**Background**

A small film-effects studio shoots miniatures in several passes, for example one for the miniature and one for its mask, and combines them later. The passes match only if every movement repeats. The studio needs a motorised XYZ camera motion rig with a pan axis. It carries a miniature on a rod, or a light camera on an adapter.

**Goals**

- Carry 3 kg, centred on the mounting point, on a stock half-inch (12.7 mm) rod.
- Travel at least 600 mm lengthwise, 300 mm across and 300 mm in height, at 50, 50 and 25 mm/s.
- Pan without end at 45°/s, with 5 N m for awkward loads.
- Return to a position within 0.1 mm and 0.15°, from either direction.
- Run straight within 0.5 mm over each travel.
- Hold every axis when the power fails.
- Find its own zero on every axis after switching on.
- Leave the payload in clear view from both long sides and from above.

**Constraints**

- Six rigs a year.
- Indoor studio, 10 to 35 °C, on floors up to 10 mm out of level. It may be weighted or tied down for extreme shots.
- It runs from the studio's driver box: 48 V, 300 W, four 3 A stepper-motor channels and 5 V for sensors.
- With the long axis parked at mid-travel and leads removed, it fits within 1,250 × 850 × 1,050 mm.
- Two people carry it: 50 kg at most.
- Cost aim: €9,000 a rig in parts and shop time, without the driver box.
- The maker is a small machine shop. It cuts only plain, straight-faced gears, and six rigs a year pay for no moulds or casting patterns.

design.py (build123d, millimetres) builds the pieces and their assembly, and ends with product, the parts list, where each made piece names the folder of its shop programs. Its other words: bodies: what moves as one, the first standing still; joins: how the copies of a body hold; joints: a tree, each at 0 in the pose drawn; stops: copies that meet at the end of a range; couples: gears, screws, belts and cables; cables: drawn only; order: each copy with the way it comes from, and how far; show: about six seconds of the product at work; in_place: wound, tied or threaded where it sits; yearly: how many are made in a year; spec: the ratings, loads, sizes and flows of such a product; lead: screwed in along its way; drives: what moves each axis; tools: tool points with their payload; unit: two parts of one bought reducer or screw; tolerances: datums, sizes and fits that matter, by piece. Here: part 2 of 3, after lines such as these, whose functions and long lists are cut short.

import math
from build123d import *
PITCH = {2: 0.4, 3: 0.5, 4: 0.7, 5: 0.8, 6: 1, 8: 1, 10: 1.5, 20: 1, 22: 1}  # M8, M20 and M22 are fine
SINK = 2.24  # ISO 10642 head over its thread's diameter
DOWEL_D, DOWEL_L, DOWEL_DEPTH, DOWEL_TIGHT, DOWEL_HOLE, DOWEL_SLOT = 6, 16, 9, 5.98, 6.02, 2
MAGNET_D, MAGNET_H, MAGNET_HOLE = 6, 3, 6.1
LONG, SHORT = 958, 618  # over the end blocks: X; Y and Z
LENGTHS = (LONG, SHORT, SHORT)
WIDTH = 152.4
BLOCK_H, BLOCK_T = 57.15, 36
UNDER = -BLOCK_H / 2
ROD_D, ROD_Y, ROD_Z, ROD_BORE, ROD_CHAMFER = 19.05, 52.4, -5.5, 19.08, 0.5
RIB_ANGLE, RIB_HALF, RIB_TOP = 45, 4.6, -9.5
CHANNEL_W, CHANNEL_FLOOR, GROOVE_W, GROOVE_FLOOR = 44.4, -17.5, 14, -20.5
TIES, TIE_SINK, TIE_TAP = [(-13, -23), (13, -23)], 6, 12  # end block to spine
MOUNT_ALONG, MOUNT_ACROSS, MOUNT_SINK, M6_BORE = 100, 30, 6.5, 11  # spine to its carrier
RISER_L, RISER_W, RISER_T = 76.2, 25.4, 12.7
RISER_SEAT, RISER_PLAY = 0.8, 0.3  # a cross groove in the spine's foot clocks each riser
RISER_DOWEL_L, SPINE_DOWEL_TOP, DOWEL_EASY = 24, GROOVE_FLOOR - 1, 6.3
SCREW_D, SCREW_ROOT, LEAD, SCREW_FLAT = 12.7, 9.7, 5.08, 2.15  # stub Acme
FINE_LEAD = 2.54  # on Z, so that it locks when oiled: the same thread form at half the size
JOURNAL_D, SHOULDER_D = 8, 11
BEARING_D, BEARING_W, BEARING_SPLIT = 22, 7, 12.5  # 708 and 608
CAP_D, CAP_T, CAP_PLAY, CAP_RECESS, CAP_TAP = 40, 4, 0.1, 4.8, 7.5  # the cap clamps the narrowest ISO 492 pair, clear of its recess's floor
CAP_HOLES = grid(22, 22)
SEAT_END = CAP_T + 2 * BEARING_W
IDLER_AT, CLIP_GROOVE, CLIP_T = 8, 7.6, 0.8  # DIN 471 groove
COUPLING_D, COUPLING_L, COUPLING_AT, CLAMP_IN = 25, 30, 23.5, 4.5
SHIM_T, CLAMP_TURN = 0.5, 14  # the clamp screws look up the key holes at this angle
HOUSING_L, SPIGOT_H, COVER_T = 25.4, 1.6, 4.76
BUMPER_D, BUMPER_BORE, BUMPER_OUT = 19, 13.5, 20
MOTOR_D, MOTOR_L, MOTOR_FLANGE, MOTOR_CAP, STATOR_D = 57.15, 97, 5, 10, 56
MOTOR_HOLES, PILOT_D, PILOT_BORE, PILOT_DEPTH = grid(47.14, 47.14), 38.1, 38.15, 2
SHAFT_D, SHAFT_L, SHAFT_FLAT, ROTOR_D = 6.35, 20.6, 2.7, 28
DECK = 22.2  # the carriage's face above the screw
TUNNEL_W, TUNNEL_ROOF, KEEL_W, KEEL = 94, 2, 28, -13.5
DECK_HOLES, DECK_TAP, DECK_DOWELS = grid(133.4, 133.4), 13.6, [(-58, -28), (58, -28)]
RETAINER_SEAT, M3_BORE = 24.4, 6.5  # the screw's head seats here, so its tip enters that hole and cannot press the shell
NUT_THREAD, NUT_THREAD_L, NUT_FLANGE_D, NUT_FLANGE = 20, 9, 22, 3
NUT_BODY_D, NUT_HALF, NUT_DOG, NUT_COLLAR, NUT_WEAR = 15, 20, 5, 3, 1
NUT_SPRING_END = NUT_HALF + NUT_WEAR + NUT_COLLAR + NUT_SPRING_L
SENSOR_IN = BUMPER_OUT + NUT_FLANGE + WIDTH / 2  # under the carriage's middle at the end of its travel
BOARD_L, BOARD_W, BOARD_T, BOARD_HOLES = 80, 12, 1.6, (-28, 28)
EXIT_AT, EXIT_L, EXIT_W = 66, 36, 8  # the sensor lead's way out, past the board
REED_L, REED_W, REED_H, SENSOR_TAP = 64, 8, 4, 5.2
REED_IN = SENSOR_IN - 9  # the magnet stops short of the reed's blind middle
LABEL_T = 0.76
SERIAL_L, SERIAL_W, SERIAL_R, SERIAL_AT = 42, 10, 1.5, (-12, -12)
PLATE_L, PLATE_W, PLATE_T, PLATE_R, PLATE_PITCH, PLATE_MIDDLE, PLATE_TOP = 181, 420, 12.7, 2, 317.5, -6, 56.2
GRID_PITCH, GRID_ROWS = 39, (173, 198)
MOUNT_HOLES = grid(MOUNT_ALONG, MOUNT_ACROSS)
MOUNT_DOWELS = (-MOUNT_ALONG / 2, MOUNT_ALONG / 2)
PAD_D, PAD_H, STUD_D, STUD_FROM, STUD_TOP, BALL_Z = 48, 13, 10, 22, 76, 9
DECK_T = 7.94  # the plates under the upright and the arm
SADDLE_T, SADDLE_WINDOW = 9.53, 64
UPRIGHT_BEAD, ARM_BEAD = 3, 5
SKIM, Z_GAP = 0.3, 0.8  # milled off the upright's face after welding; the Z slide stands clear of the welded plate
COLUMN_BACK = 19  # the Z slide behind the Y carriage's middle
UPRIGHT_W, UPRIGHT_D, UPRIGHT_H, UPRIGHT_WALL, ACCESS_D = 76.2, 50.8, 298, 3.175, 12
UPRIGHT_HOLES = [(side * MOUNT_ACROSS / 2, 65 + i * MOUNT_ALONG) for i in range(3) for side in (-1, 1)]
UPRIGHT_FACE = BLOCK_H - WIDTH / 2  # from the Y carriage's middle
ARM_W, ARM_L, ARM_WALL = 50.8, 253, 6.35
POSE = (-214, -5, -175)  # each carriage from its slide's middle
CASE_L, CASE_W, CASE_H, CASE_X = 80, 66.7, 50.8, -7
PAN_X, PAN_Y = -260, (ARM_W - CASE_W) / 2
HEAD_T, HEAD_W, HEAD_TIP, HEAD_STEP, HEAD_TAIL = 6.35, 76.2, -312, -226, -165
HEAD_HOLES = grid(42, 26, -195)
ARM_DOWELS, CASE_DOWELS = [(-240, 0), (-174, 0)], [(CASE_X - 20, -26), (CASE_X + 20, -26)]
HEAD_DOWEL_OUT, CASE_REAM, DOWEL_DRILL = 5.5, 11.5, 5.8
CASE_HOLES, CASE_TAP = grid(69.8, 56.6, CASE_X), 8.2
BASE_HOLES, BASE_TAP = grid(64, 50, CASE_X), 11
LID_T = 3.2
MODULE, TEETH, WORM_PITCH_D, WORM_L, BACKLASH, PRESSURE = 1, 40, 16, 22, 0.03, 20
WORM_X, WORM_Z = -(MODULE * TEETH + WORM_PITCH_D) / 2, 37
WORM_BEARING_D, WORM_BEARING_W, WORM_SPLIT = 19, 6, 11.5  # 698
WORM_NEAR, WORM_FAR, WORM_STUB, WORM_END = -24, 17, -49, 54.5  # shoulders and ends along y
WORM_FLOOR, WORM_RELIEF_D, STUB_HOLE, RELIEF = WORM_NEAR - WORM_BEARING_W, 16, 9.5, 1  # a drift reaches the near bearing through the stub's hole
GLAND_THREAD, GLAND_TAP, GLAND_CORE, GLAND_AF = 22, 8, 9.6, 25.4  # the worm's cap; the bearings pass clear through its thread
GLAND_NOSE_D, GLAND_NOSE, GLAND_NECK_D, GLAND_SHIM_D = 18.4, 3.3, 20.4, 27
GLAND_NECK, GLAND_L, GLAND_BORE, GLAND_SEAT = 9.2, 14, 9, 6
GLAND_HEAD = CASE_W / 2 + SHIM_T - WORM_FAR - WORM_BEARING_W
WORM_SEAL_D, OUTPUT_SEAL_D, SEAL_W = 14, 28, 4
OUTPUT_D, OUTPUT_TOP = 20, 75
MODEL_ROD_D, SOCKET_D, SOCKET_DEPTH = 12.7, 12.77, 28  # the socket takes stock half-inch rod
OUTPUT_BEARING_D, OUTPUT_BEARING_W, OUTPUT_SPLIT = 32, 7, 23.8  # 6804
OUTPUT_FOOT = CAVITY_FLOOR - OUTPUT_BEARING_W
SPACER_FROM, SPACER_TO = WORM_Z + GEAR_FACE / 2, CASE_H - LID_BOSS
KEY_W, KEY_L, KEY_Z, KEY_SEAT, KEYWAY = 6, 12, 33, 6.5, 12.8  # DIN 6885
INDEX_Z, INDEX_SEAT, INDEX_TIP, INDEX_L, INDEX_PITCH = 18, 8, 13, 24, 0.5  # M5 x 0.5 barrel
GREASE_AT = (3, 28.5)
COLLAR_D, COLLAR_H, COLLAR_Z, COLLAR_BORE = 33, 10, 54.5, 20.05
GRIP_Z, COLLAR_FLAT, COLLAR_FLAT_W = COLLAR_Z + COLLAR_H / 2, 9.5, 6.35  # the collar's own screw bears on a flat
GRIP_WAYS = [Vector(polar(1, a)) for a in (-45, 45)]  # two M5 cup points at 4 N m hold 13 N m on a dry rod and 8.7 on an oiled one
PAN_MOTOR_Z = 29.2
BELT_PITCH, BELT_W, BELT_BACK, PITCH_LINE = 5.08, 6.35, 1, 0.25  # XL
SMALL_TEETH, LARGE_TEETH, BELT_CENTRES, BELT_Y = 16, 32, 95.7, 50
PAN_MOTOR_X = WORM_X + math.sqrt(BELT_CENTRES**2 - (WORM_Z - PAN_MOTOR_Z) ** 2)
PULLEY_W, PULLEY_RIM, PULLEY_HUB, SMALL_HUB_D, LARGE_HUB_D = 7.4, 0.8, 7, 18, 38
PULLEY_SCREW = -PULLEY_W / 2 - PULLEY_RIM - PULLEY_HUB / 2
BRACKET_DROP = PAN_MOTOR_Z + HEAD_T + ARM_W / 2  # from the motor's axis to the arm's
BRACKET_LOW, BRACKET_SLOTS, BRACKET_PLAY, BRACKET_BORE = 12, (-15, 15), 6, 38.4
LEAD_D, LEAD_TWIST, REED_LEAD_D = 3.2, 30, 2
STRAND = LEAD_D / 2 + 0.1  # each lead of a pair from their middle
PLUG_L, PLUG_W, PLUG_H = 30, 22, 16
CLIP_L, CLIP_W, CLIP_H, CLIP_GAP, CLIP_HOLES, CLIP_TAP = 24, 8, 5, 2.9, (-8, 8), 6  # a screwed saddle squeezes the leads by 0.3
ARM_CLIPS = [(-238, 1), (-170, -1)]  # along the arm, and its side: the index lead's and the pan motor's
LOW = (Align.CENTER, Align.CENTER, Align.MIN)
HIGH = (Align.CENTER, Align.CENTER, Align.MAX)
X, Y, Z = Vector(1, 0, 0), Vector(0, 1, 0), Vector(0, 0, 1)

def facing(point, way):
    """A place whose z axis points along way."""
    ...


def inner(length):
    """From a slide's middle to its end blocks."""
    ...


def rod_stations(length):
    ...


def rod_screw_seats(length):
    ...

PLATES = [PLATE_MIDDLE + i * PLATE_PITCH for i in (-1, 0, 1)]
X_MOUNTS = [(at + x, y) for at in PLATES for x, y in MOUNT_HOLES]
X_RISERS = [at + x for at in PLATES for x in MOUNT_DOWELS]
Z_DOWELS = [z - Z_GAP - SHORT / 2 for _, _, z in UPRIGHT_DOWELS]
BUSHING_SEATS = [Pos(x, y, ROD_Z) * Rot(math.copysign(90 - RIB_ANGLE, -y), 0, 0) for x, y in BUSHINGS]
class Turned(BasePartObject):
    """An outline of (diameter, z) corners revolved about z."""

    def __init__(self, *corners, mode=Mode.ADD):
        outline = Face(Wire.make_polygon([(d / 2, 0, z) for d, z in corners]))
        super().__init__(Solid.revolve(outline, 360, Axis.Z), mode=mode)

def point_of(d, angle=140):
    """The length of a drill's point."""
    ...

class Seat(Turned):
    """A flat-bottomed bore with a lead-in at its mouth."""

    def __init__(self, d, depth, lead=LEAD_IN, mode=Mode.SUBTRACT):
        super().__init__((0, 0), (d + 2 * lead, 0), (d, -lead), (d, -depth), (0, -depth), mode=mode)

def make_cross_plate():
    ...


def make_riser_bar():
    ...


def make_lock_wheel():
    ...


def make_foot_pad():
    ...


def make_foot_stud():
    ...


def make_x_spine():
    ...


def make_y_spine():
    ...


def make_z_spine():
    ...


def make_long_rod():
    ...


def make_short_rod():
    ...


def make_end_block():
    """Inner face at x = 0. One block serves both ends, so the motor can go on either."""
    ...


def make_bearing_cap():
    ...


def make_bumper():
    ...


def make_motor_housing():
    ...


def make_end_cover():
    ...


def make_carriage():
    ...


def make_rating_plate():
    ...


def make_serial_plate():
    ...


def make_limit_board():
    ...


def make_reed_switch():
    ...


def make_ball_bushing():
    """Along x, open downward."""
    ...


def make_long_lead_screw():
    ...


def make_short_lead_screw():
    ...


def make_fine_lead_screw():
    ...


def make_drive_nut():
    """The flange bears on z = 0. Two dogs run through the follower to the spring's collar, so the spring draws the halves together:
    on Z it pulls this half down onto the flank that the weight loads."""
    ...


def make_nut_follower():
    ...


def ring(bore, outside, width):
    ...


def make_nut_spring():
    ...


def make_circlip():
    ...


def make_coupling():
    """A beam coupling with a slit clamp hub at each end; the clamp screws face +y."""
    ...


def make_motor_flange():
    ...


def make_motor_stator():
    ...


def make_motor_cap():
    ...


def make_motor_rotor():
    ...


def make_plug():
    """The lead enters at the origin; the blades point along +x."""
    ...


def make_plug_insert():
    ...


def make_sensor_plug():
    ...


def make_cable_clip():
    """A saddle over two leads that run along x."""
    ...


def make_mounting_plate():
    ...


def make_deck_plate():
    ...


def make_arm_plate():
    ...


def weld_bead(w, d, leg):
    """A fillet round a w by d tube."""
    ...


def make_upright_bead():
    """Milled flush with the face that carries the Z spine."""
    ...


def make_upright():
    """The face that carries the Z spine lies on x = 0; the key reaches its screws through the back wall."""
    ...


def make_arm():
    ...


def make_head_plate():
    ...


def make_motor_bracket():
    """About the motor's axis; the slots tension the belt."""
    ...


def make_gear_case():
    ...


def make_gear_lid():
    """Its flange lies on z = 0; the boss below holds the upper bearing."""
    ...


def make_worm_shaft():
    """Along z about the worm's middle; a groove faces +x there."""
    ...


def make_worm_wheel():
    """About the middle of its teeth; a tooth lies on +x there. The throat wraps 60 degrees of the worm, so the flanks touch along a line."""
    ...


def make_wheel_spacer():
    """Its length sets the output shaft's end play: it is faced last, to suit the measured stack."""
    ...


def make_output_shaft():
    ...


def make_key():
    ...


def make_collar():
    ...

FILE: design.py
def make_worm_cap():
    """Its nose, at z = 0, holds the worm's bearings; its head is tightened on a shim, picked to take up their end play."""
    with BuildPart() as p:
        Turned((0, 0), (GLAND_NOSE_D, 0), (GLAND_NOSE_D, GLAND_NOSE), (GLAND_NECK_D, GLAND_NOSE), (GLAND_THREAD, GLAND_NOSE + (GLAND_THREAD - GLAND_NECK_D) / 2),
               (GLAND_THREAD, GLAND_NECK), (GLAND_NECK_D, GLAND_NECK), (GLAND_NECK_D, GLAND_HEAD), (0, GLAND_HEAD))
        with BuildSketch(Plane.XY.offset(GLAND_HEAD)):
            RegularPolygon(GLAND_AF / 2, 6, major_radius=False)
        extrude(amount=GLAND_L - GLAND_HEAD)
        with Locations(facing((0, 0, 0), -Z)):
            Seat(WORM_SEAL_D, GLAND_SEAT)
        Hole(GLAND_BORE / 2)
    return p.part


def lip_seal(shaft, outside, width):
    with BuildPart() as p:
        Turned((outside, 0), (outside, width), (shaft + 1.5, width), (shaft, 1), (shaft + 1.5, 0.5), (shaft + 2.5, width - 1), (outside - 2, width - 1), (outside - 2, 0))
    return p.part


def pulley_radius(teeth):
    return teeth * BELT_PITCH / (2 * math.pi) - PITCH_LINE


def pulley(teeth, hub):
    """About the belt's middle, the hub toward -z, its set screw toward +y."""
    r = pulley_radius(teeth)
    with BuildPart() as p:
        with BuildSketch():
            Circle(r)
            with PolarLocations(r, teeth):
                Trapezoid(3.8, 2.8, 65, rotation=90, mode=Mode.SUBTRACT)
        extrude(amount=PULLEY_W / 2, both=True)
        with Locations(*[(0, 0, side * (PULLEY_W + PULLEY_RIM) / 2) for side in (-1, 1)]):
            Cylinder(r + 2, PULLEY_RIM)
        with Locations((0, 0, PULLEY_SCREW)):
            Cylinder(hub / 2, PULLEY_HUB)
        Hole((SHAFT_D + 0.02) / 2)
        with Locations(facing((0, 0, PULLEY_SCREW), Y)):
            Cylinder(4 / 2, hub / 2, align=LOW, mode=Mode.SUBTRACT)
    return p.part


def make_motor_pulley():
    return pulley(SMALL_TEETH, SMALL_HUB_D)


def make_worm_pulley():
    return pulley(LARGE_TEETH, LARGE_HUB_D)


def make_belt():
    """Round the worm's pulley at the origin and the motor's on +x."""
    large, small = pulley_radius(LARGE_TEETH), pulley_radius(SMALL_TEETH)
    wrap = math.degrees(math.acos((large - small) / BELT_CENTRES))
    with BuildPart() as p:
        with BuildSketch():
            for out, mode in ((BELT_BACK, Mode.ADD), (0, Mode.SUBTRACT)):
                with BuildLine():
                    a = CenterArc((0, 0), large + out, wrap, 360 - 2 * wrap)
                    b = CenterArc((BELT_CENTRES, 0), small + out, -wrap, 2 * wrap)
                    Line(a @ 1, b @ 0)
                    Line(b @ 1, a @ 0)
                make_face(mode=mode)
        extrude(amount=BELT_W / 2, both=True)
    return p.part


def make_index_sensor():
    with BuildPart() as p:
        Cylinder(5 / 2, INDEX_L, align=LOW)
        with Locations((0, 0, INDEX_L)):
            Cylinder(4 / 2, 5, align=LOW)
    return p.part


# ---- Standard parts
def socket_screw(d, length, head, key):
    """head: its outline from the shank up; key: across the socket's flats."""
    top = head[-1][1]
    with BuildPart() as p:
        Turned((0, -length), (0.8 * d, -length), (d, 0.1 * d - length), *head, (0, top))
        with BuildSketch(Plane.XY.offset(top)):
            RegularPolygon(key / 2, 6, major_radius=False)
        extrude(amount=-0.45 * d, mode=Mode.SUBTRACT)
    return p.part


def cap_screw(d, length):
    head, key = {2: (3.8, 1.5), 3: (5.5, 2.5), 4: (7, 3), 5: (8.5, 4), 6: (10, 5)}[d]
    return socket_screw(d, length, [(d, 0), (head, 0), (head, 0.9 * d), (0.9 * head, d)], key)


def sunk_screw(d, length):
    return socket_screw(d, length, [(d, (1 - SINK) * d / 2), (SINK * d, 0)], {3: 2, 5: 3, 6: 4}[d])


def button_screw(d, length):
    return socket_screw(d, length, [(d, 0), (1.9 * d, 0), (1.9 * d, 0.08 * d), (1.7 * d, 0.25 * d), (1.3 * d, 0.43 * d), (0.8 * d, 0.55 * d)], {4: 2.5, 5: 3}[d])


def set_screw(d, length):
    return socket_screw(d, length, [(d, 0)], d / 2)


def cup_screw(d, length):
    with BuildPart() as p:
        add(set_screw(d, length))
        Turned((0, -length), (d / 2, -length), (0, point_of(d / 2, 118) - length), mode=Mode.SUBTRACT)
    return p.part


def thin_nut(d, flats, height):
    with BuildPart() as p:
        with BuildSketch():
            RegularPolygon(flats / 2, 6, major_radius=False)
        extrude(amount=height)
        Turned((d, 0), (flats, 0), (flats + 2.5 * height / 2, height / 2), (flats, height), (d, height), mode=Mode.INTERSECT)
    return p.part


def make_grease_screw():
    with BuildPart() as p:
        Cylinder(7 / 2, 2.6, align=LOW)
        fillet(p.edges().sort_by(Axis.Z)[-1], 0.6)
        Cylinder(4 / 2, 8, align=HIGH)
        with Locations((0, 0, 2.6)):
            Box(8, 1.2, 1.1, align=HIGH, mode=Mode.SUBTRACT)
    return p.part


def pin(d, length, edge):
    with BuildPart() as p:
        Cylinder(d / 2, length, align=LOW)
        chamfer(p.edges().filter_by(GeomType.CIRCLE), edge)
    return p.part


# ---- Places
ALONG = Plane.YZ.location  # lays a round piece's z along a slide, its y up
RISE = RISER_T - RISER_SEAT - UNDER  # from a riser's underside to the screw
X_SLIDE = Pos(0, 0, PLATE_TOP + RISE)
Y_SLIDE = X_SLIDE * Pos(POSE[0], 0, DECK + SADDLE_T + RISE) * Rot(0, 0, -90)
COLUMN = (Y_SLIDE * Pos(POSE[1] - COLUMN_BACK, UPRIGHT_FACE, DECK + DECK_T)).position  # foot of the upright's face
Z_SLIDE = Plane(COLUMN + Vector(UNDER, 0, Z_GAP + SHORT / 2), x_dir=Z, z_dir=-X).location
SLIDES = (X_SLIDE, Y_SLIDE, Z_SLIDE)
CARRIAGES = [s * Pos(at, 0, 0) for s, at in zip(SLIDES, POSE)]
DECKS = [c * Pos(0, 0, DECK) for c in CARRIAGES]
NUTS = [c * Pos(WIDTH / 2, 0, 0) * ALONG for c in CARRIAGES]
DRIVE_ENDS = [s * Pos(inner(n), 0, 0) for s, n in zip(SLIDES, LENGTHS)]
IDLER_ENDS = [s * Rot(0, 0, 180) * Pos(inner(n), 0, 0) for s, n in zip(SLIDES, LENGTHS)]
ENDS = DRIVE_ENDS + IDLER_ENDS
CAPS = [e * ALONG for e in DRIVE_ENDS] + [e * Pos(CAP_RECESS - CAP_T, 0, 0) * ALONG for e in IDLER_ENDS]
SENSORS = [e * Pos(-back, 0, GROOVE_FLOOR) for ends, back in ((DRIVE_ENDS, SENSOR_IN), (IDLER_ENDS, REED_IN)) for e in ends]
RODS = [Pos(0, side * ROD_Y, ROD_Z) * Rot(side * (90 + RIB_ANGLE), 0, 0) for side in (-1, 1)]
STANDS = [Pos(at + i * GRID_PITCH, side * GRID_ROWS[1], 0) for i, at in zip((-1, 0, 1), PLATES) for side in (-1, 1)]  # the end plates' feet stand in their outer holes
RISERS = [X_SLIDE * Pos(x, 0, 0) for x in X_RISERS] + [Y_SLIDE * Pos(x, 0, 0) for x in MOUNT_DOWELS]
ARM = Pos((DECKS[2] * Pos(0, 0, DECK_T)).position)
HEAD = ARM * Pos(PAN_X, PAN_Y, ARM_W / 2 + HEAD_T)
SPINDLE = HEAD * Rot(0, 0, 90)  # at home, its magnet before the index sensor
ACROSS = Plane((0, 0, 0), x_dir=-X, z_dir=Y).location  # lays a round piece's z across the arm, its y up
WORM = HEAD * Pos(WORM_X, 0, WORM_Z) * ACROSS
PAN_MOTOR = HEAD * Pos(PAN_MOTOR_X, 0, PAN_MOTOR_Z) * ACROSS
GLAND = WORM * Pos(0, 0, WORM_FAR + WORM_BEARING_W)
BELT_SLOPE = math.degrees(math.asin((WORM_Z - PAN_MOTOR_Z) / BELT_CENTRES))
MOTORS = [e * Pos(BLOCK_T + HOUSING_L, 0, 0) * ALONG * Rot(0, 180, -90) for e in DRIVE_ENDS] + [PAN_MOTOR * Pos(0, 0, CASE_W / 2)]
CLIPS = [e * Pos(BLOCK_T + HOUSING_L / 2, 0, UNDER) * Rot(180, 0, 0) for e in DRIVE_ENDS]
CLIPS += [ARM * Plane((x, side * ARM_W / 2, 0), x_dir=-Z, z_dir=Y * side).location for x, side in ARM_CLIPS]

# The twisted leads, from where motor and sensor cable meet to the plug: X, Y, Z, pan
LEADS = [
    [(625, 0, 50), (670, -3, 48), (724, -33, 22), (764, -56, 12), (782, -82, PLUG_H / 2)],
    [(-214, -455, 122), (-205, -500, 85), (-160, -490, 25), (-100, -460, 10), (-58, -462, 9), (-22, -461, 9), (-7, -444, PLUG_H / 2)],
    [(-228, 26, 848), (-225, 32, 860), (-221, 46, 864), (-218, 59, 846), (-218, 62, 780), (-218, 62, 700)],
    [(-446, -7, 306), (-426, -7, 303), (-386, -7, 319), (-351, -7, 341), (-333, -7, 367), (-326, 36, 370), (-337, 68, 372), (-360, 76, 368), (-376, 72, 356)],
]
SENSOR_PLUG = ARM * Pos(-149, ARM_W / 2 + 5, -18) * ALONG
PLUG_WAYS = [Vector(0.15, -1, 0), Vector(0.35, 1, 0), -Z, Vector(-0.5, 0, -0.85)]
PLUGS = [Plane(lead[-1], x_dir=way, z_dir=up).location for lead, way, up in zip(LEADS, PLUG_WAYS, (Z, Z, X, Vector(0.85, 0, -0.5)))]

if __name__ == "__main__":
    cross_plate, riser_bar, lock_wheel, foot_pad, foot_stud = make_cross_plate(), make_riser_bar(), make_lock_wheel(), make_foot_pad(), make_foot_stud()
    long_rod, short_rod, end_block, carriage = make_long_rod(), make_short_rod(), make_end_block(), make_carriage()
    bearing_cap, bumper, motor_housing, end_cover, coupling = make_bearing_cap(), make_bumper(), make_motor_housing(), make_end_cover(), make_coupling()
    ball_bushing, drive_nut, nut_follower, nut_spring, circlip = make_ball_bushing(), make_drive_nut(), make_nut_follower(), make_nut_spring(), make_circlip()
    motor_flange, motor_stator, motor_cap, motor_rotor = make_motor_flange(), make_motor_stator(), make_motor_cap(), make_motor_rotor()
    limit_board, reed_switch, plug, plug_insert, cable_clip = make_limit_board(), make_reed_switch(), make_plug(), make_plug_insert(), make_cable_clip()
    rating_plate, serial_plate, riser_dowel, cup_m5x10 = make_rating_plate(), make_serial_plate(), pin(DOWEL_D, RISER_DOWEL_L, 0.6), cup_screw(5, 10)
    screw_inner, screw_outer = ring(JOURNAL_D, BEARING_SPLIT, BEARING_W), ring(BEARING_SPLIT + 0.1, BEARING_D, BEARING_W)
    worm_inner, worm_outer = ring(JOURNAL_D, WORM_SPLIT, WORM_BEARING_W), ring(WORM_SPLIT + 0.1, WORM_BEARING_D, WORM_BEARING_W)
    pan_inner, pan_outer = ring(OUTPUT_D, OUTPUT_SPLIT, OUTPUT_BEARING_W), ring(OUTPUT_SPLIT + 0.1, OUTPUT_BEARING_D, OUTPUT_BEARING_W)
    m2x6, m3x10, m4x10, m4x20, m4x40, m5x16, m6x14, m6x25, m6x35 = (cap_screw(*size) for size in ((2, 6), (3, 10), (4, 10), (4, 20), (4, 40), (5, 16), (6, 14), (6, 25), (6, 35)))
    sunk_m3x10, sunk_m5x16, sunk_m6x20 = sunk_screw(3, 10), sunk_screw(5, 16), sunk_screw(6, 20)
    button_m4x12, button_m5x10, set_m4x6, set_m6x10 = button_screw(4, 12), button_screw(5, 10), set_screw(4, 6), set_screw(6, 10)
    lock_nut, shim, washer, dowel, magnet = thin_nut(8, 13, 4), ring(JOURNAL_D + 0.05, 12, SHIM_T), ring(5.3, 10, 1), pin(DOWEL_D, DOWEL_L, 0.6), pin(MAGNET_D, MAGNET_H, 0.2)

    assembly = Compound(children=[
        *[Pos(at, 0, PLATE_TOP - PLATE_T) * cross_plate for at in PLATES],  # Cross plate
        *[s * foot_pad for s in STANDS],  # Foot pad
        *[s * foot_stud for s in STANDS],  # Foot stud
        *[s * Pos(0, 0, PLATE_TOP) * lock_wheel for s in STANDS],  # Lock wheel
        *[r * Pos(0, 0, -RISE) * riser_bar for r in RISERS],  # Riser bar
        *[r * Pos(0, 0, SPINE_DOWEL_TOP - RISER_DOWEL_L) * riser_dowel for r in RISERS],  # Riser dowel
        *[facing((x, y, PLATE_TOP - PLATE_T), -Z) * m6x35 for x, y in X_MOUNTS],  # Spine screw

        X_SLIDE * make_x_spine(),  # X spine-1
        Y_SLIDE * make_y_spine(),  # Y spine-1
        Z_SLIDE * make_z_spine(),  # Z spine-1
        *[X_SLIDE * r * long_rod for r in RODS],  # Long guide rod
        *[s * r * short_rod for s in SLIDES[1:] for r in RODS],  # Short guide rod
        *[s * seat * m4x20 for s, n in zip(SLIDES, LENGTHS) for seat in rod_screw_seats(n)],  # Rod screw
        *[e * end_block for e in ENDS],  # End block
        *[e * facing((BLOCK_T - TIE_SINK, y, z), X) * m4x40 for e in ENDS for y, z in TIES],  # Block screw
        *[e * facing((BLOCK_T / 2, side * ROD_Y, ROD_Z - ROD_D / 2 - 10), -Z) * set_m6x10 for e in ENDS for side in (-1, 1)],  # Rod set screw
        *[c * bearing_cap for c in CAPS],  # Bearing cap
        *[c * facing((x, y, 0), -Z) * sunk_m3x10 for c in CAPS for x, y in CAP_HOLES],  # Cap screw
        *[c * bumper for c in CAPS],  # Bumper
        *[e * Pos(CAP_T + i * BEARING_W, 0, 0) * ALONG * screw_outer for e in DRIVE_ENDS for i in (0, 1)],  # Thrust bearing outer
        *[e * Pos(CAP_T + i * BEARING_W, 0, 0) * ALONG * screw_inner for e in DRIVE_ENDS for i in (0, 1)],  # Thrust bearing inner
        *[e * Pos(IDLER_AT, 0, 0) * ALONG * screw_outer for e in IDLER_ENDS],  # Idler bearing outer
        *[e * Pos(IDLER_AT, 0, 0) * ALONG * screw_inner for e in IDLER_ENDS],  # Idler bearing inner
        *[e * Pos(IDLER_AT + BEARING_W, 0, 0) * ALONG * circlip for e in IDLER_ENDS],  # Circlip
        X_SLIDE * ALONG * make_long_lead_screw(),  # Long lead screw-1
        Y_SLIDE * ALONG * make_short_lead_screw(),  # Short lead screw-1
        Z_SLIDE * ALONG * make_fine_lead_screw(),  # Fine lead screw-1
        *[e * Pos(SEAT_END, 0, 0) * ALONG * shim for e in DRIVE_ENDS],  # Shim
        *[e * Pos(SEAT_END + SHIM_T, 0, 0) * ALONG * lock_nut for e in DRIVE_ENDS],  # Lock nut
        *[e * Pos(COUPLING_AT, 0, 0) * ALONG * Rot(0, 0, CLAMP_TURN) * coupling for e in DRIVE_ENDS],  # Coupling
        *[e * Pos(BLOCK_T, 0, 0) * ALONG * motor_housing for e in DRIVE_ENDS],  # Motor housing
        *[e * Pos(BLOCK_T, 0, 0) * ALONG * end_cover for e in IDLER_ENDS[:2]],  # End cover
        *[e * facing((BLOCK_T + COVER_T, y, z), X) * button_m4x12 for e in IDLER_ENDS[:2] for y, z in MOTOR_HOLES],  # Cover screw
        *[e * Pos(-LABEL_T, 0, 0) * ALONG * rating_plate for e in ENDS[:4]],  # Rating plate

        *[c * carriage for c in CARRIAGES],  # Carriage
        *[c * seat * ball_bushing for c in CARRIAGES for seat in BUSHING_SEATS],  # Ball bushing
        *[c * seat * Pos(0, 0, RETAINER_SEAT) * m3x10 for c in CARRIAGES for seat in BUSHING_SEATS],  # Bushing set screw
        *[n * drive_nut for n in NUTS[:2]],  # Drive nut
        *[n * Pos(0, 0, -NUT_HALF - NUT_WEAR) * nut_follower for n in NUTS[:2]],  # Nut follower
        *[n * Pos(0, 0, -NUT_SPRING_END) * nut_spring for n in NUTS[:2]],  # Nut spring
        NUTS[2] * drive_nut,  # Fine drive nut-1
        NUTS[2] * Pos(0, 0, -NUT_HALF - NUT_WEAR) * nut_follower,  # Fine nut follower-1
        NUTS[2] * Pos(0, 0, -NUT_SPRING_END) * nut_spring,  # Fine nut spring-1
        *[c * Pos(0, 0, KEEL) * magnet for c in CARRIAGES],  # Magnet
        *[c * Pos(SERIAL_AT[0], -WIDTH / 2, SERIAL_AT[1]) * Rot(90, 0, 0) * serial_plate for c in CARRIAGES],  # Serial plate
        *[d * Pos(x, y, -DOWEL_DEPTH) * dowel for d in DECKS for x, y in DECK_DOWELS],  # Dowel
        *[d * Pos(x, y, t) * sunk_m6x20 for d, t in zip(DECKS, (SADDLE_T, DECK_T, DECK_T)) for x, y in DECK_HOLES],  # Deck screw

        DECKS[0] * make_mounting_plate(),  # Mounting plate-1
        *[Y_SLIDE * Pos(x, y, CHANNEL_FLOOR - MOUNT_SINK) * m6x25 for x, y in MOUNT_HOLES],  # Short spine screw
        DECKS[1] * make_deck_plate(),  # Deck plate-1
        Pos(COLUMN) * make_upright(),  # Upright-1
        Pos(COLUMN) * make_upright_bead(),  # Upright weld bead-1
        *[Z_SLIDE * Pos(x, 0, SPINE_DOWEL_TOP - DOWEL_L) * dowel for x in Z_DOWELS],  # Dowel
        *[Pos(COLUMN) * facing((UPRIGHT_WALL - SKIM, y, z), X) * m6x14 for y, z in UPRIGHT_HOLES],  # Upright screw with thread lock
        DECKS[2] * make_arm_plate(),  # Arm plate-1
        ARM * make_arm(),  # Arm-1
        DECKS[2] * Pos(0, 0, DECK_T) * weld_bead(ARM_W, ARM_W, ARM_BEAD),  # Arm weld bead-1
        *[ARM * Pos(x, y, ARM_W / 2 + HEAD_DOWEL_OUT - DOWEL_L) * dowel for x, y in ARM_DOWELS],  # Dowel
        *[HEAD * Pos(x, y, -HEAD_DOWEL_OUT) * dowel for x, y in CASE_DOWELS],  # Dowel

        ARM * Pos(0, 0, ARM_W / 2) * make_head_plate(),  # Head plate-1
        *[ARM * Pos(x, y, ARM_W / 2 + HEAD_T) * sunk_m5x16 for x, y in HEAD_HOLES],  # Head screw
        *[HEAD * facing((x, y, -HEAD_T), -Z) * sunk_m5x16 for x, y in BASE_HOLES],  # Head screw
        HEAD * make_gear_case(),  # Gear case-1
        HEAD * Pos(0, 0, CASE_H) * make_gear_lid(),  # Gear lid-1
        *[HEAD * Pos(x, y, CASE_H + LID_T) * button_m5x10 for x, y in CASE_HOLES],  # Lid screw
        HEAD * facing((GREASE_AT[0], -CASE_W / 2, GREASE_AT[1]), -Y) * Rot(0, 0, 105) * make_grease_screw(),  # Grease screw-1
        SPINDLE * make_output_shaft(),  # Output shaft-1
        *[HEAD * Pos(0, 0, z) * pan_outer for z in (OUTPUT_FOOT, SPACER_TO)],  # Pan bearing outer
        *[HEAD * Pos(0, 0, z) * pan_inner for z in (OUTPUT_FOOT, SPACER_TO)],  # Pan bearing inner
        SPINDLE * Pos(KEY_SEAT, 0, KEY_Z) * make_key(),  # Key-1
        SPINDLE * Pos(0, 0, WORM_Z) * make_worm_wheel(),  # Worm wheel-1
        HEAD * Pos(0, 0, SPACER_FROM) * make_wheel_spacer(),  # Wheel spacer-1
        SPINDLE * facing((INDEX_SEAT, 0, INDEX_Z), X) * magnet,  # Magnet-4
        HEAD * Pos(0, 0, CASE_H + LID_T - SEAL_W) * lip_seal(OUTPUT_D, OUTPUT_SEAL_D, SEAL_W),  # Output seal-1
        SPINDLE * Pos(0, 0, COLLAR_Z) * make_collar(),  # Collar-1
        SPINDLE * facing((COLLAR_FLAT + 6, 0, GRIP_Z), X) * set_m4x6,  # Hub set screw-1
        *[SPINDLE * facing(way * (MODEL_ROD_D / 2 + 10) + Z * GRIP_Z, way) * cup_m5x10 for way in GRIP_WAYS],  # Socket set screw
        WORM * Rot(0, 0, 180) * make_worm_shaft(),  # Worm shaft-1
        *[WORM * Pos(0, 0, z) * worm_outer for z in (WORM_FLOOR, WORM_FAR)],  # Worm bearing outer
        *[WORM * Pos(0, 0, z) * worm_inner for z in (WORM_FLOOR, WORM_FAR)],  # Worm bearing inner
        GLAND * make_worm_cap(),  # Worm cap-1
        GLAND * Pos(0, 0, GLAND_HEAD - SHIM_T) * ring(GLAND_THREAD + 0.1, GLAND_SHIM_D, SHIM_T),  # Cap shim-1
        GLAND * Pos(0, 0, GLAND_SEAT - SEAL_W) * lip_seal(JOURNAL_D, WORM_SEAL_D, SEAL_W),  # Worm seal-1
        WORM * Pos(0, 0, BELT_Y) * make_worm_pulley(),  # Worm pulley-1
        PAN_MOTOR * Pos(0, 0, BELT_Y) * make_motor_pulley(),  # Motor pulley-1
        *[s * facing((0, SHAFT_FLAT + 6, BELT_Y + PULLEY_SCREW), Y) * set_m4x6 for s in (WORM, PAN_MOTOR)],  # Hub set screw
        WORM * Pos(0, 0, BELT_Y) * Rot(0, 0, 180 + BELT_SLOPE) * make_belt(),  # Belt-1
        MOTORS[3] * make_motor_bracket(),  # Motor bracket-1
        *[MOTORS[3] * Pos(x, -BRACKET_DROP, HEAD_T) * washer for x in BRACKET_SLOTS],  # Bracket washer
        *[MOTORS[3] * Pos(x, -BRACKET_DROP, HEAD_T + 1) * m5x16 for x in BRACKET_SLOTS],  # Bracket screw

        *[m * motor_flange for m in MOTORS],  # Motor flange
        *[m * motor_stator for m in MOTORS],  # Motor stator
        *[m * motor_cap for m in MOTORS],  # Motor cap
        *[m * motor_rotor for m in MOTORS],  # Motor rotor
        *[m * facing((x, y, -MOTOR_FLANGE), -Z) * m4x40 for m in MOTORS[:3] for x, y in MOTOR_HOLES],  # Motor screw
        *[MOTORS[3] * facing((x, y, -MOTOR_FLANGE), -Z) * m4x10 for x, y in MOTOR_HOLES],  # Pan motor screw
        *[s * limit_board for s in SENSORS[:3]],  # Limit board
        *[s * reed_switch for s in SENSORS[3:]],  # Limit switch
        *[s * Pos(x, 0, BOARD_T) * m2x6 for s in SENSORS for x in BOARD_HOLES],  # Sensor screw
        HEAD * facing((0, INDEX_TIP, INDEX_Z), Y) * make_index_sensor(),  # Index sensor-1
        HEAD * facing((0, CASE_W / 2, INDEX_Z), Y) * thin_nut(5, 8, 2.5),  # Sensor nut-1
        *[c * cable_clip for c in CLIPS],  # Cable clip
        *[c * Pos(0, y, CLIP_H) * m3x10 for c in CLIPS for y in CLIP_HOLES],  # Clip screw
        SENSOR_PLUG * make_sensor_plug(),  # Sensor plug-1
        *[p * plug for p in PLUGS],  # Plug
        *[p * plug_insert for p in PLUGS],  # Plug insert
    ])


# ---- The product
def copies(piece, k, each=1):
    """The k-th lot of a piece's copies."""
    return [f"{piece}-{k * each + i + 1}" for i in range(each)]


def spot(place, *point):
    return [round(v, 3) for v in (place * Pos(*point)).position]


def heading(place, *way):
    return [round(v, 4) for v in (place * Pos(*way)).position - place.position]


def put(names, way, travel):
    return {"put": names, "from": list(way), "travel": travel}


AXES = ("x", "y", "z")
LINKS = ("base", "cross slide", "column", "arm")
SPINES = ("X spine-1", "Y spine-1", "Z spine-1")
SCREWS = ("Long lead screw-1", "Short lead screw-1", "Fine lead screw-1")
SCREW_LEADS = (LEAD, LEAD, FINE_LEAD)
NUT_SETS = (["Drive nut-1", "Nut follower-1", "Nut spring-1"], ["Drive nut-2", "Nut follower-2", "Nut spring-2"],
            ["Fine drive nut-1", "Fine nut follower-1", "Fine nut spring-1"])
GUIDES = (copies("Long guide rod", 0, 2), copies("Short guide rod", 0, 2), copies("Short guide rod", 1, 2))
RISER_BARS = (copies("Riser bar", 0, 6), copies("Riser bar", 3, 2), [])
SPINE_DOWELS = (copies("Riser dowel", 0, 6), copies("Riser dowel", 3, 2), copies("Dowel", 3, 2))

TRAVEL = [[round(BUMPER_OUT - CAP_RECESS + CAP_T + WIDTH / 2 - inner(n) - at, 1), round(inner(n) - SENSOR_IN - at, 1)] for n, at in zip(LENGTHS, POSE)]


def rod_screws(k, side):
    counts = [len(rod_stations(n)) for n in LENGTHS]
    first = 2 * sum(counts[:k]) + side * counts[k]
    return [f"Rod screw-{first + i + 1}" for i in range(counts[k])]


def motor_case(k):
    return [f"Motor {part}-{k + 1}" for part in ("flange", "stator", "cap")]


def plug_of(k):
    return copies("Plug", k) + copies("Plug insert", k)


def block_parts(e):
    return [name for piece, each in (("End block", 1), ("Block screw", 2), ("Rod set screw", 2), ("Bearing cap", 1), ("Cap screw", 4), ("Bumper", 1), ("Sensor screw", 2))
            for name in copies(piece, e, each)]


def frame_parts(k):
    lots = [("Thrust bearing outer", 2), ("Idler bearing outer", 1), ("Motor housing", 1), ("Motor screw", 4), ("Rating plate", 1), ("Limit board", 1), ("Limit switch", 1),
            ("Cable clip", 1), ("Clip screw", 2)]
    lots += [("End cover", 1), ("Cover screw", 4)] * (k < 2)
    return [SPINES[k], *GUIDES[k], *rod_screws(k, 0), *rod_screws(k, 1), *block_parts(k), *block_parts(k + 3), *motor_case(k), *plug_of(k),
            *[name for piece, each in lots for name in copies(piece, k, each)]]


def carriage_parts(k):
    lots = [("Carriage", 1), ("Ball bushing", 4), ("Bushing set screw", 4), ("Magnet", 1), ("Serial plate", 1), ("Dowel", 2), ("Deck screw", 4)]
    return [name for piece, each in lots for name in copies(piece, k, each)] + NUT_SETS[k]


def screw_parts(k):
    lots = [("Thrust bearing inner", 2), ("Idler bearing inner", 1), ("Circlip", 1), ("Shim", 1), ("Lock nut", 1), ("Coupling", 1), ("Motor rotor", 1)]
    return [SCREWS[k], *[name for piece, each in lots for name in copies(piece, k, each)]]


def bearing(name, n):
    return [f"{name} bearing outer-{n}", f"{name} bearing inner-{n}"]


def slide_groups(k):
    """What is built on the bench for one slide: its rail, its carriage and its two end blocks."""
    s, a = SLIDES[k], AXES[k]
    ahead, back, up, down = heading(s, 1, 0, 0), heading(s, -1, 0, 0), heading(s, 0, 0, 1), heading(s, 0, 0, -1)
    rail = [{"put": [SPINES[k]]}]
    for side, rod in enumerate(RODS):
        rail += [put([GUIDES[k][side]], heading(s * rod, 0, 0, -1), 30), put(rod_screws(k, side), heading(s * rod, 0, 0, 1), 40)]
    rail += [put(lot, down, 30) for lot in (RISER_BARS[k], SPINE_DOWELS[k]) if lot]
    rail += [put(copies("Limit board", k) + copies("Limit switch", k), up, 40), put(copies("Sensor screw", k, 2) + copies("Sensor screw", k + 3, 2), up, 40)]
    bushings = copies("Ball bushing", k, 4)
    car = [{"put": copies("Carriage", k)}, put(bushings[::3], back, 50), put(bushings[1:3], ahead, 50),
           *[put([screw], heading(s * seat, 0, 0, 1), 30) for screw, seat in zip(copies("Bushing set screw", k, 4), BUSHING_SEATS)],
           put(copies("Dowel", k, 2), up, 20), put(copies("Magnet", k), down, 25), put(copies("Serial plate", k), heading(s, 0, -1, 0), 10),
           put([SCREWS[k], *NUT_SETS[k]], ahead, LENGTHS[k])]
    groups = [{"group": f"{a} rail", "steps": rail}, {"group": f"{a} carriage", "steps": car}]
    for name, e, way, rings in (("drive", k, back, [bearing("Thrust", 2 * k + 2), bearing("Thrust", 2 * k + 1)]), ("idler", k + 3, ahead, [bearing("Idler", k + 1)])):
        groups.append({"group": f"{a} {name} block", "steps": [
            {"put": copies("End block", e)}, *[put(pair, way, 25) for pair in rings],
            put(copies("Bearing cap", e), way, 10), put(copies("Cap screw", e, 4), way, 15), put(copies("Bumper", e), way, 10)]})
    return groups


def slide_steps(k):
    """Builds a slide up on its rail."""
    s, a = SLIDES[k], AXES[k]
    ahead, back, down = heading(s, 1, 0, 0), heading(s, -1, 0, 0), heading(s, 0, 0, -1)
    steps = [put([f"@{a} carriage"], back, LENGTHS[k]), put([f"@{a} drive block"], ahead, 65), put([f"@{a} idler block"], back, 65),
             put(copies("Block screw", k, 2), ahead, 50), put(copies("Block screw", k + 3, 2), back, 50),
             put(copies("Rod set screw", k, 2) + copies("Rod set screw", k + 3, 2), down, 20), put(copies("Circlip", k), back, 30),
             put(copies("Shim", k), ahead, 25), put(copies("Lock nut", k), ahead, 25), put(copies("Coupling", k), ahead, 20), put(copies("Motor housing", k), ahead, 25),
             put(motor_case(k) + copies("Motor rotor", k), ahead, 30), put(copies("Motor screw", k, 4), ahead, 140),
             {"put": copies("Rating plate", k), "path": [heading(s, -2, 0, 0), heading(s, 0, 0, 40)]}, put(copies("Cable clip", k), down, 10), put(copies("Clip screw", k, 2), down, 15)]
    return steps + [put(copies("End cover", k), back, 10), put(copies("Cover screw", k, 4), back, 20)] * (k < 2)


def twisted(k, phase):
    """One strand of a twisted lead, as points and directions."""
    points = [Vector(p) for p in LEADS[k]]
    path = Edge.make_spline(points, [(points[1] - points[0]).normalized(), PLUG_WAYS[k].normalized()], scale=False)
    count = round(4 * path.length / LEAD_TWIST)
    side, strand = LEAD_SIDES[k], []
    for i in range(count + 1):
        ahead = path % (i / count)
        side = (side - ahead * side.dot(ahead)).normalized()
        out = side.rotate(Axis((0, 0, 0), ahead), 90 * i + phase) * STRAND
        way = ahead + ahead.cross(out) * (2 * math.pi / LEAD_TWIST)
        strand.append([LINKS[k], [round(v, 2) for v in path @ (i / count) + out], [round(v, 3) for v in way.normalized()]])
    return strand


def via(k, place, point, way):
    return [LINKS[k], spot(place, *point), heading(place, *way)]


def clamped(k, n, side):
    """A lead's way under clip n, on that side of its neighbour."""
    return [via(k, CLIPS[n], (x, side * STRAND, CLIP_GAP / 2), (1, 0, 0)) for x in (-CLIP_W / 2, CLIP_W / 2)]


def to_lead(k, side):
    """From a slide's clip to its twisted lead: on X and Y it hangs under the motor."""
    hang = [via(k, CLIPS[k], (HOUSING_L / 2 + x, side * STRAND, LEAD_D + x / 20), (1, 0, 0.05)) for x in (MOTOR_CAP, MOTOR_L - MOTOR_CAP)]
    return clamped(k, k, side) + hang * (k < 2) + twisted(k, 90 + 90 * side)


def motor_exit(k, aside=0):
    return via(k, MOTORS[k], (aside, -MOTOR_D / 2, MOTOR_CAP / 2 - MOTOR_L), (0, -1, 0))


def motor_cable(k):
    """A slack loop runs from the cap forward to the clip, which takes the plug's pull."""
    loop = [((BLOCK_T + HOUSING_L + MOTOR_L - 12, 37, -14), (-1, -0.3, -1)), ((BLOCK_T + HOUSING_L + 25, 26, UNDER - 2), (-1, 0, 0)),
            ((BLOCK_T + 6, 26, UNDER - 2), (-1, 0, 0)), ((BLOCK_T - 6, 14, UNDER - 2), (0, -1, 0))]
    return {"d": LEAD_D, "finish": LEAD_FINISH, "through": [motor_exit(k), *[via(k, DRIVE_ENDS[k], *stop) for stop in loop], *to_lead(k, -1)]}


def pan_cable(side):
    return {"d": LEAD_D, "finish": LEAD_FINISH, "through": [motor_exit(3, -side * STRAND), *clamped(3, 4, side), *twisted(3, 90 - 90 * side)]}


def sensor_cable(k):
    return {"d": LEAD_D, "finish": LEAD_FINISH, "through": [
        via(k, SENSORS[k], (BOARD_L / 2, 0, BOARD_T + 2), (1, 0, 0)), via(k, SENSORS[k], (EXIT_AT - EXIT_L / 2 + 2, 0, BOARD_T + 1), (1, 0, -0.2)),
        via(k, DRIVE_ENDS[k], (EXIT_AT + EXIT_L / 2 - SENSOR_IN, 0, UNDER - 3), (1, 0, 0)), *to_lead(k, 1)]}


def reed_cable(k):
    lie = (-BOARD_L * 3 / 4, 0, REED_LEAD_D / 2 + 0.1)
    return {"d": REED_LEAD_D, "finish": "black rubber", "through": [
        via(k, SENSORS[k + 3], (-REED_L / 4, 2.8, 2.8), (-1, 0, 0)), via(k, SENSORS[k + 3], (BOARD_HOLES[0], 3.6, 3), (-1, 0, 0)),
        via(k, SENSORS[k + 3], lie, (-1, 0, 0)), via(k, SENSORS[k], lie, (1, 0, 0)),
        via(k, SENSORS[k], (-BOARD_L / 2, 0, BOARD_T + 1.2), (1, 0, 0))]}


def index_cable():
    return {"d": LEAD_D, "finish": LEAD_FINISH, "through": [
        via(3, HEAD, (0, INDEX_TIP + INDEX_L + 2.5, INDEX_Z - 2), (0, 0, -1)), *clamped(3, 3, 0),
        via(3, SENSOR_PLUG, (-2, 0, -75), (0, 0, 1)), via(3, SENSOR_PLUG, (0, 0, 0), (0, 0, 1))]}


def made(folder, material="aluminium 6061-T6", finish="black anodised"):
    return {"folder": folder, "material": material, "finish": finish}


def black(name):
    return {"bought": name, "finish": "blackened steel"}


def unit(name, material, finish, grams, **more):
    return {"bought": name, "material": material, "finish": finish, "grams": grams, **more}


def thread(male, d, start, end, pitch=None):
    return [{"male": male, "d": d, "pitch": pitch or PITCH[d], "from": list(start), "to": list(end)}]


def lock_thread(length):
    return thread(True, JOURNAL_D, Z * (inner(length) + SEAT_END - 1), Z * (inner(length) + COUPLING_AT - 0.5))


LEAD_FINISH = "#efe8d2 plastic"
LEAD_SIDES = (Z, Z, Y, Z)
STEPPER = "NEMA 23 round hybrid stepper motor, 200 steps, 1.1 N m, 3 A, 48 V"
LEAD_SCREW = "rolled lead screw 12.7 x 5.08 stub Acme, ends machined, with anti-backlash nut, 90 N preload"
FINE_SCREW = "rolled lead screw 12.7 x 2.54 stub Acme, ends machined, with anti-backlash nut, 90 N preload"
ANGULAR = "angular-contact ball bearing 708 (8 x 22 x 7), matched pair"
FOOT = "swivel levelling foot M10, 48 mm nylon pad"
PLUG = "8-pin keyed cable plug with hood and cord grip, 10 A"
BELT = "timing belt 124XL025, 5.08 mm pitch, 6.35 wide"
FILLER = "TIG filler rod ER5356"

product = {
    "name": "Four-axis motion-control camera rig (XYZ slides and pan head)",
    "yearly": 6,
    "pieces": {
        "Cross plate": made("cross_plate"),
        "Riser bar": made("riser_bar"),
        "Lock wheel": made("lock_wheel", finish="aluminium"),
        "X spine": made("x_spine"),
        "Y spine": made("y_spine"),
        "Z spine": made("z_spine"),
        "Long guide rod": made("long_rod", "hardened shaft steel", "polished steel"),
        "Short guide rod": made("short_rod", "hardened shaft steel", "polished steel"),
        "End block": made("end_block"),
        "Bearing cap": made("bearing_cap"),
        "Bumper": made("bumper", "acetal (POM)", "white plastic"),
        "Motor housing": made("motor_housing"),
        "End cover": made("end_cover"),
        "Carriage": made("carriage"),
        "Rating plate": made("rating_plate", "aluminium 5052-H32", "aluminium"),
        "Serial plate": made("serial_plate", "aluminium 5052-H32", "aluminium"),
        "Limit board": made("limit_board", "FR4", "white plastic"),
        "Mounting plate": made("mounting_plate"),
        "Deck plate": made("deck_plate"),
        "Arm plate": made("arm_plate"),
        "Upright": made("upright"),
        "Arm": made("arm"),
        "Head plate": made("head_plate"),
        "Motor bracket": made("motor_bracket"),
        "Gear case": {**made("gear_case"), "threads": thread(False, GLAND_THREAD, (WORM_X, CASE_W / 2, WORM_Z), (WORM_X, CASE_W / 2 - GLAND_TAP, WORM_Z))},
        "Gear lid": made("gear_lid"),
        "Worm shaft": made("worm_shaft", "case-hardening steel 16MnCr5", "steel"),
        "Worm cap": {**made("worm_cap"), "threads": thread(True, GLAND_THREAD, Z * GLAND_NOSE, Z * GLAND_NECK)},
        "Output shaft": made("output_shaft", "stainless steel 303", "stainless steel"),
        "Wheel spacer": made("wheel_spacer", "stainless steel 303", "stainless steel"),
        "Collar": made("collar", "steel C45", "blackened steel"),

        "Motor flange": unit(STEPPER, "aluminium", "aluminium", 60),
        "Motor stator": unit(STEPPER, "steel", "black paint", 760),
        "Motor cap": unit(STEPPER, "aluminium", "aluminium", 50),
        "Motor rotor": unit(STEPPER, "steel", "steel", 280),
        "Long lead screw": unit(LEAD_SCREW, "stainless steel 304", "dark steel", 720, threads=lock_thread(LONG)),
        "Short lead screw": unit(LEAD_SCREW, "stainless steel 304", "dark steel", 450, threads=lock_thread(SHORT)),
        "Drive nut": unit(LEAD_SCREW, "bronze", "steel", 39, threads=thread(True, NUT_THREAD, Z * 0, Z * -NUT_THREAD_L)),
        "Nut follower": unit(LEAD_SCREW, "bronze", "bronze", 10),
        "Nut spring": unit(LEAD_SCREW, "spring steel", "steel", 7),
        "Fine lead screw": unit(FINE_SCREW, "stainless steel 304", "dark steel", 505, threads=lock_thread(SHORT)),
        "Fine drive nut": unit(FINE_SCREW, "bronze", "steel", 39, threads=thread(True, NUT_THREAD, Z * 0, Z * -NUT_THREAD_L)),
        "Fine nut follower": unit(FINE_SCREW, "bronze", "bronze", 10),
        "Fine nut spring": unit(FINE_SCREW, "spring steel", "steel", 7),
        "Ball bushing": unit("open linear ball bushing 19.05 x 31.75 x 41.3 with wipers and retention hole", "steel", "steel", 77),
        "Coupling": unit("beam coupling 25 x 30, 6.35 bores, clamp hubs", "aluminium", "aluminium", 34),
        "Thrust bearing outer": unit(ANGULAR, "steel", "steel", 8),
        "Thrust bearing inner": unit(ANGULAR, "steel", "steel", 4),
        "Idler bearing outer": {"bought": "BEARING 608"},
        "Idler bearing inner": {"bought": "BEARING 608"},
        "Worm bearing outer": {"bought": "BEARING 698"},
        "Worm bearing inner": {"bought": "BEARING 698"},
        "Pan bearing outer": {"bought": "BEARING 6804"},
        "Pan bearing inner": {"bought": "BEARING 6804"},
        "Output seal": unit("lip seal 20 x 28 x 4 NBR", "rubber NBR", "black rubber", 2),
        "Worm seal": unit("lip seal 8 x 14 x 4 NBR", "rubber NBR", "black rubber", 1),
        # A throat takes a hob of the worm's own size, fed in radially, so the wheel is a gear maker's stock size.
        # Its flanks see 350 MPa at 5 N m and 440 at 8 with one tooth alone in mesh.
        "Worm wheel": unit("throated worm wheel, module 1, 40 teeth, one start right hand, 28 centres, finish-bored 19.97 H6 with keyway", "phosphor bronze", "bronze", 100),
        "Worm pulley": unit("timing pulley 32XL025, 6.35 bore", "aluminium", "aluminium", 90, threads=thread(False, 4, (0, LARGE_HUB_D / 2, PULLEY_SCREW), (0, SHAFT_D / 2, PULLEY_SCREW))),
        "Motor pulley": unit("timing pulley 16XL025, 6.35 bore", "aluminium", "dark steel", 20, threads=thread(False, 4, (0, SMALL_HUB_D / 2, PULLEY_SCREW), (0, SHAFT_D / 2, PULLEY_SCREW))),
        "Belt": unit(BELT, "rubber", "#b89a6a plastic", 8),
        "Foot pad": unit(FOOT, "PA6", "#f0e4c8 plastic", 16),
        "Foot stud": unit(FOOT, "steel", "zinc steel", 38, threads=thread(True, STUD_D, Z * STUD_TOP, Z * STUD_FROM)),
        "Limit switch": unit("reed limit switch, normally closed, flat pack, 5 V 10 mA", "PA6", "black plastic", 3),
        "Index sensor": unit("Hall home switch, M5 x 0.5 barrel, 5 V 5 mA", "stainless steel 304", "stainless steel", 4, threads=thread(True, 5, Z * INDEX_L, Z * 0, INDEX_PITCH)),
        "Plug": unit(PLUG, "PA6", "white plastic", 10),
        "Plug insert": unit(PLUG, "bakelite", "dark steel", 12),
        "Sensor plug": unit("M8 3-pin keyed cable plug, 3 A", "PA6", "black plastic", 5),
        "Cable clip": unit("screw-down strain relief saddle, 16 mm centres", "PA6", "black plastic", 0.7),
        "Upright weld bead": unit(FILLER, "aluminium", "black anodised", 2),
        "Arm weld bead": unit(FILLER, "aluminium", "black anodised", 7),
        "Magnet": {"bought": "MAGNET 6x3"},
        "Key": unit("parallel key DIN 6885 A 6 x 6 x 12", "steel", "steel", 3),
        "Circlip": unit("external retaining clip DIN 471 8 x 0.8", "spring steel", "blackened steel", 0.2, flexible=True),
        "Shim": unit("shim ring 8 x 12 x 0.5", "steel", "steel", 0.2),
        "Cap shim": unit("shim ring 22 x 27 x 0.5", "steel", "steel", 0.8),
        "Lock nut": {"bought": "ISO4035 M8x1"},
        "Sensor nut": {"bought": "ISO4035 M5x0.5"},
        "Dowel": black("ISO2338 6x16"),
        "Riser dowel": black("ISO2338 6x24"),
        "Spine screw": black("ISO4762 M6x35"),
        "Short spine screw": black("ISO4762 M6x25"),
        "Upright screw with thread lock": black("ISO4762 M6x14"),
        "Bracket screw": black("ISO4762 M5x16"),
        "Bracket washer": black("ISO7089 M5"),
        "Block screw": black("ISO4762 M4x40"),
        "Motor screw": black("ISO4762 M4x40"),
        "Rod screw": black("ISO4762 M4x20"),
        "Pan motor screw": black("ISO4762 M4x10"),
        "Clip screw": black("ISO4762 M3x10"),
        "Sensor screw": {"bought": "ISO4762 M2x6"},
        "Deck screw": black("ISO10642 M6x20"),
        "Head screw": black("ISO10642 M5x16"),
        "Cap screw": black("ISO10642 M3x10"),
        "Cover screw": black("ISO7380 M4x12"),
        "Lid screw": {"bought": "ISO7380 M5x10", "finish": "zinc steel"},
        "Grease screw": unit("slotted cheese head screw ISO 1207 M4 x 8", "steel", "zinc steel", 1.4, threads=thread(True, 4, Z * 0, Z * -8)),
        "Rod set screw": black("ISO4026 M6x10"),
        "Bushing set screw": black("ISO4762 M3x10"),
        "Hub set screw": black("ISO4026 M4x6"),
        "Socket set screw": unit("cup-point socket set screw ISO 4029 M5 x 10", "steel", "blackened steel", 1.3, threads=thread(True, 5, Z * 0, Z * -10)),
    },
    "bodies": {
        "base": frame_parts(0),
        "cross slide": [*carriage_parts(0), "Mounting plate-1", *RISER_BARS[1], *SPINE_DOWELS[1], *copies("Short spine screw", 0, 4), *frame_parts(1)],
        "column": [*carriage_parts(1), "Deck plate-1", "Upright-1", "Upright weld bead-1", *SPINE_DOWELS[2], *copies("Upright screw with thread lock", 0, 6), *frame_parts(2)],
        "arm": [*carriage_parts(2), "Arm plate-1", "Arm-1", "Arm weld bead-1", *copies("Dowel", 2, 4), "Head plate-1", *copies("Head screw", 0, 8),
                "Gear case-1", "Gear lid-1", *copies("Lid screw", 0, 4),
                "Grease screw-1", *copies("Pan bearing outer", 0, 2), *copies("Worm bearing outer", 0, 2), "Output seal-1", "Worm seal-1", "Worm cap-1", "Cap shim-1", "Belt-1",
                "Motor bracket-1", *copies("Bracket washer", 0, 2), *copies("Bracket screw", 0, 2), *motor_case(3), *copies("Pan motor screw", 0, 4),
                "Index sensor-1", "Sensor nut-1", "Cable clip-4", "Cable clip-5", *copies("Clip screw", 3, 2), *copies("Clip screw", 4, 2), "Sensor plug-1", *plug_of(3)],
        **{f"{a} screw": screw_parts(k) for k, a in enumerate(AXES)},
        "spindle": ["Output shaft-1", *copies("Pan bearing inner", 0, 2), "Key-1", "Worm wheel-1", "Wheel spacer-1", "Magnet-4", "Collar-1", "Hub set screw-1", *copies("Socket set screw", 0, 2)],
        "worm": ["Worm shaft-1", *copies("Worm bearing inner", 0, 2), "Worm pulley-1", "Hub set screw-2"],
        "pan rotor": ["Motor rotor-4", "Motor pulley-1", "Hub set screw-3"],
    },
    "joins": [
        ["Upright-1", "Deck plate-1", "weld"],  # TIG all round, opposite sides in turn; the front wall is welded through, as its fillet is milled off
        ["Upright weld bead-1", "Deck plate-1", "weld"],
        ["Arm-1", "Arm plate-1", "weld"],  # TIG fillet all round
        ["Arm weld bead-1", "Arm plate-1", "weld"],
        *[[f"Coupling-{k + 1}", shaft, "clamp"] for k in range(3) for shaft in (SCREWS[k], f"Motor rotor-{k + 1}")],
        *[[dowel, f"Carriage-{k + 1}", "press"] for k in range(3) for dowel in copies("Dowel", k, 2)],
        *[[dowel, SPINES[k], "press"] for k in range(3) for dowel in SPINE_DOWELS[k]],
        *[[dowel, bar, "press"] for k in range(2) for dowel, bar in zip(SPINE_DOWELS[k], RISER_BARS[k])],
        *[[dowel, host, "press"] for k, host in ((4, "Arm-1"), (5, "Gear case-1")) for dowel in copies("Dowel", k, 2)],
        *[[f"Bumper-{n}", f"Bearing cap-{n}", "snap"] for n in range(1, 7)],
        *[[f"{a}-{n}", f"{b}-{n}", "glue"] for n in (1, 2, 3)
          for a, b in (("Magnet", "Carriage"), ("Serial plate", "Carriage"), ("Rating plate", "End block"))],
        *[[f"Circlip-{k + 1}", screw, "clamp"] for k, screw in enumerate(SCREWS)],  # sprung into its groove
        ["Pan bearing outer-2", "Gear lid-1", "press"],
        ["Worm wheel-1", "Output shaft-1", "press"],  # warmed to 180 C and slid over the key to the shoulder, before the magnet goes in
        ["Magnet-4", "Output shaft-1", "glue"],
        ["Rating plate-4", "End block-4", "glue"],
        ["Output seal-1", "Gear lid-1", "press"],
        ["Worm seal-1", "Worm cap-1", "press"],
    ],
    "joints": [
        # The slides' ranges run from bumper to bumper; the limit switches trip some millimetres sooner
        *[{"name": a, "type": "slide", "on": LINKS[k], "moves": LINKS[k + 1], "at": spot(CARRIAGES[k], 0, 0, 0), "axis": heading(SLIDES[k], 1, 0, 0), "range": TRAVEL[k]}
          for k, a in enumerate(AXES)],
        {"name": "pan", "type": "hinge", "on": "arm", "moves": "spindle", "at": spot(HEAD, 0, 0, WORM_Z), "axis": [0, 0, 1]},
        *[{"name": f"{a} screw", "type": "hinge", "on": LINKS[k], "moves": f"{a} screw", "at": spot(DRIVE_ENDS[k], CAP_T + BEARING_W, 0, 0), "axis": heading(SLIDES[k], 1, 0, 0)}
          for k, a in enumerate(AXES)],
        {"name": "worm", "type": "hinge", "on": "arm", "moves": "worm", "at": spot(WORM, 0, 0, 0), "axis": [0, 1, 0]},
        {"name": "pan rotor", "type": "hinge", "on": "arm", "moves": "pan rotor", "at": spot(PAN_MOTOR, 0, 0, 0), "axis": [0, 1, 0]},
    ],
    "stops": [stop for k, a in enumerate(AXES) for stop in (
        {"joint": a, "at": TRAVEL[k][0], "between": [f"Carriage-{k + 1}", f"Bumper-{k + 4}"]},
        {"joint": a, "at": TRAVEL[k][1], "between": [NUT_SETS[k][0], f"Bumper-{k + 1}"]})],
    "couples": [
        *[{"follows": f"{a} screw", "drive": a, "ratio": -360 / SCREW_LEADS[k], "between": [SCREWS[k], NUT_SETS[k][0]], "unit": True} for k, a in enumerate(AXES)],
        {"follows": "worm", "drive": "pan", "ratio": TEETH, "between": ["Worm shaft-1", "Worm wheel-1"]},
        {"follows": "pan rotor", "drive": "worm", "between": ["Motor pulley-1", "Worm pulley-1"], "belt": "Belt-1"},
    ],
    # 0.5 N m at 600 rpm; the nut's preload takes 0.1 N m, and the screw passes 60% of the rest, or 42% on Z with its half lead.
    # Belt and worm would give 16 N m; the pan driver's current is set down to what the bronze teeth bear.
    # Without power the worm locks itself. On Z the nut's 90 N adds to the 84 N of arm and payload, and the follower drags on the other flank:
    # the screw locks down to a friction of 0.021, with 0.064 N m to spare at 0.06 and 0.097 at 0.08, before the motor's detent.
    "drives": [
        *[{"joint": a, "by": [f"Motor stator-{k + 1}", f"Motor rotor-{k + 1}"], "rated": force, "peak": 600, "speed": speed}
          for k, (a, force, speed) in enumerate(zip(AXES, (300, 300, 400), (50, 50, 25)))],
        {"joint": "pan", "by": ["Motor stator-4", "Motor rotor-4"], "rated": 5, "peak": 8, "speed": 45},
    ],
    "tools": [{"on": "Output shaft-1", "at": spot(HEAD, 0, 0, OUTPUT_TOP), "payload_kg": 3}],
    # Rails, both from the separate driver box: 48 V 6.3 A, fused, for four 3 A microstepping drivers; 5 V 0.1 A for the sensors.
    # The box's latching stop button drops the 48 V relay. There are no brakes, encoders or fans.
    # Each axis ends in one keyed 8-pin plug, 10 A a pin: 1 to 4 the windings; on the slides also 5 +5 V, 6 ground, 7 home, 8 far limit.
    # X, Y, Z and pan motors: drivers 1 to 4, by the motor cables (4 x 0.35 mm2; pan, two twin cords) to Plug-1 to Plug-4.
    # Every lead passes under a screwed saddle on its own link, so no pull on a plug reaches a motor, a board or the sensor.
    # The box's trailing leads hang from above, with slack for the whole travel; each plug keeps its place on its link
    # Limit boards (home, normally closed): inputs 1 to 3, by the sensor cables (4 x AWG 26) from J1, a latching JST GH, twisted with the motor cables.
    # Reed switches (far limit, normally closed): inputs 5 to 7, by the reed cables to each board's J2. Index sensor: input 4, by Sensor plug-1.
    # Each reed cable is bedded in its spine's groove with neutral-cure silicone every 50 mm, clear of the carriage and the screw.
    "cables": [*[motor_cable(k) for k in range(3)], pan_cable(1), pan_cable(-1), *[sensor_cable(k) for k in range(3)], index_cable(), *[reed_cable(k) for k in range(3)]],
    # Lock nuts, drive nuts, rod screws and all set screws but the socket's two go in with medium thread lock, like the upright's screws.
    # The bearing caps' screws take thread lock too, and are tightened crosswise to 0.4 N m: more would dish a cap that bears on its pair.
    # In service a ball-end key reaches the sensor screws past the lead screw; a rating plate is peeled off to open its bearing cap.
    "order": [
        *[group for k in range(3) for group in slide_groups(k)],
        *[{"group": f"{AXES[k]} slide", "steps": [{"put": [f"@{AXES[k]} rail"]}, *slide_steps(k)]} for k in (0, 2)],
        {"group": "bed", "steps": [
            {"put": ["@x slide"]}, {"put": ["Rating plate-4"], "path": [[2, 0, 0], [0, 0, 40]]}, put(copies("Cross plate", 0, 3), -Z, 20), put(copies("Spine screw", 0, 12), -Z, 40),
            *[put(copies("Foot stud", i) + copies("Foot pad", i), -Z, 40) for i in range(6)], put(copies("Lock wheel", 0, 6), Z, 25)]},
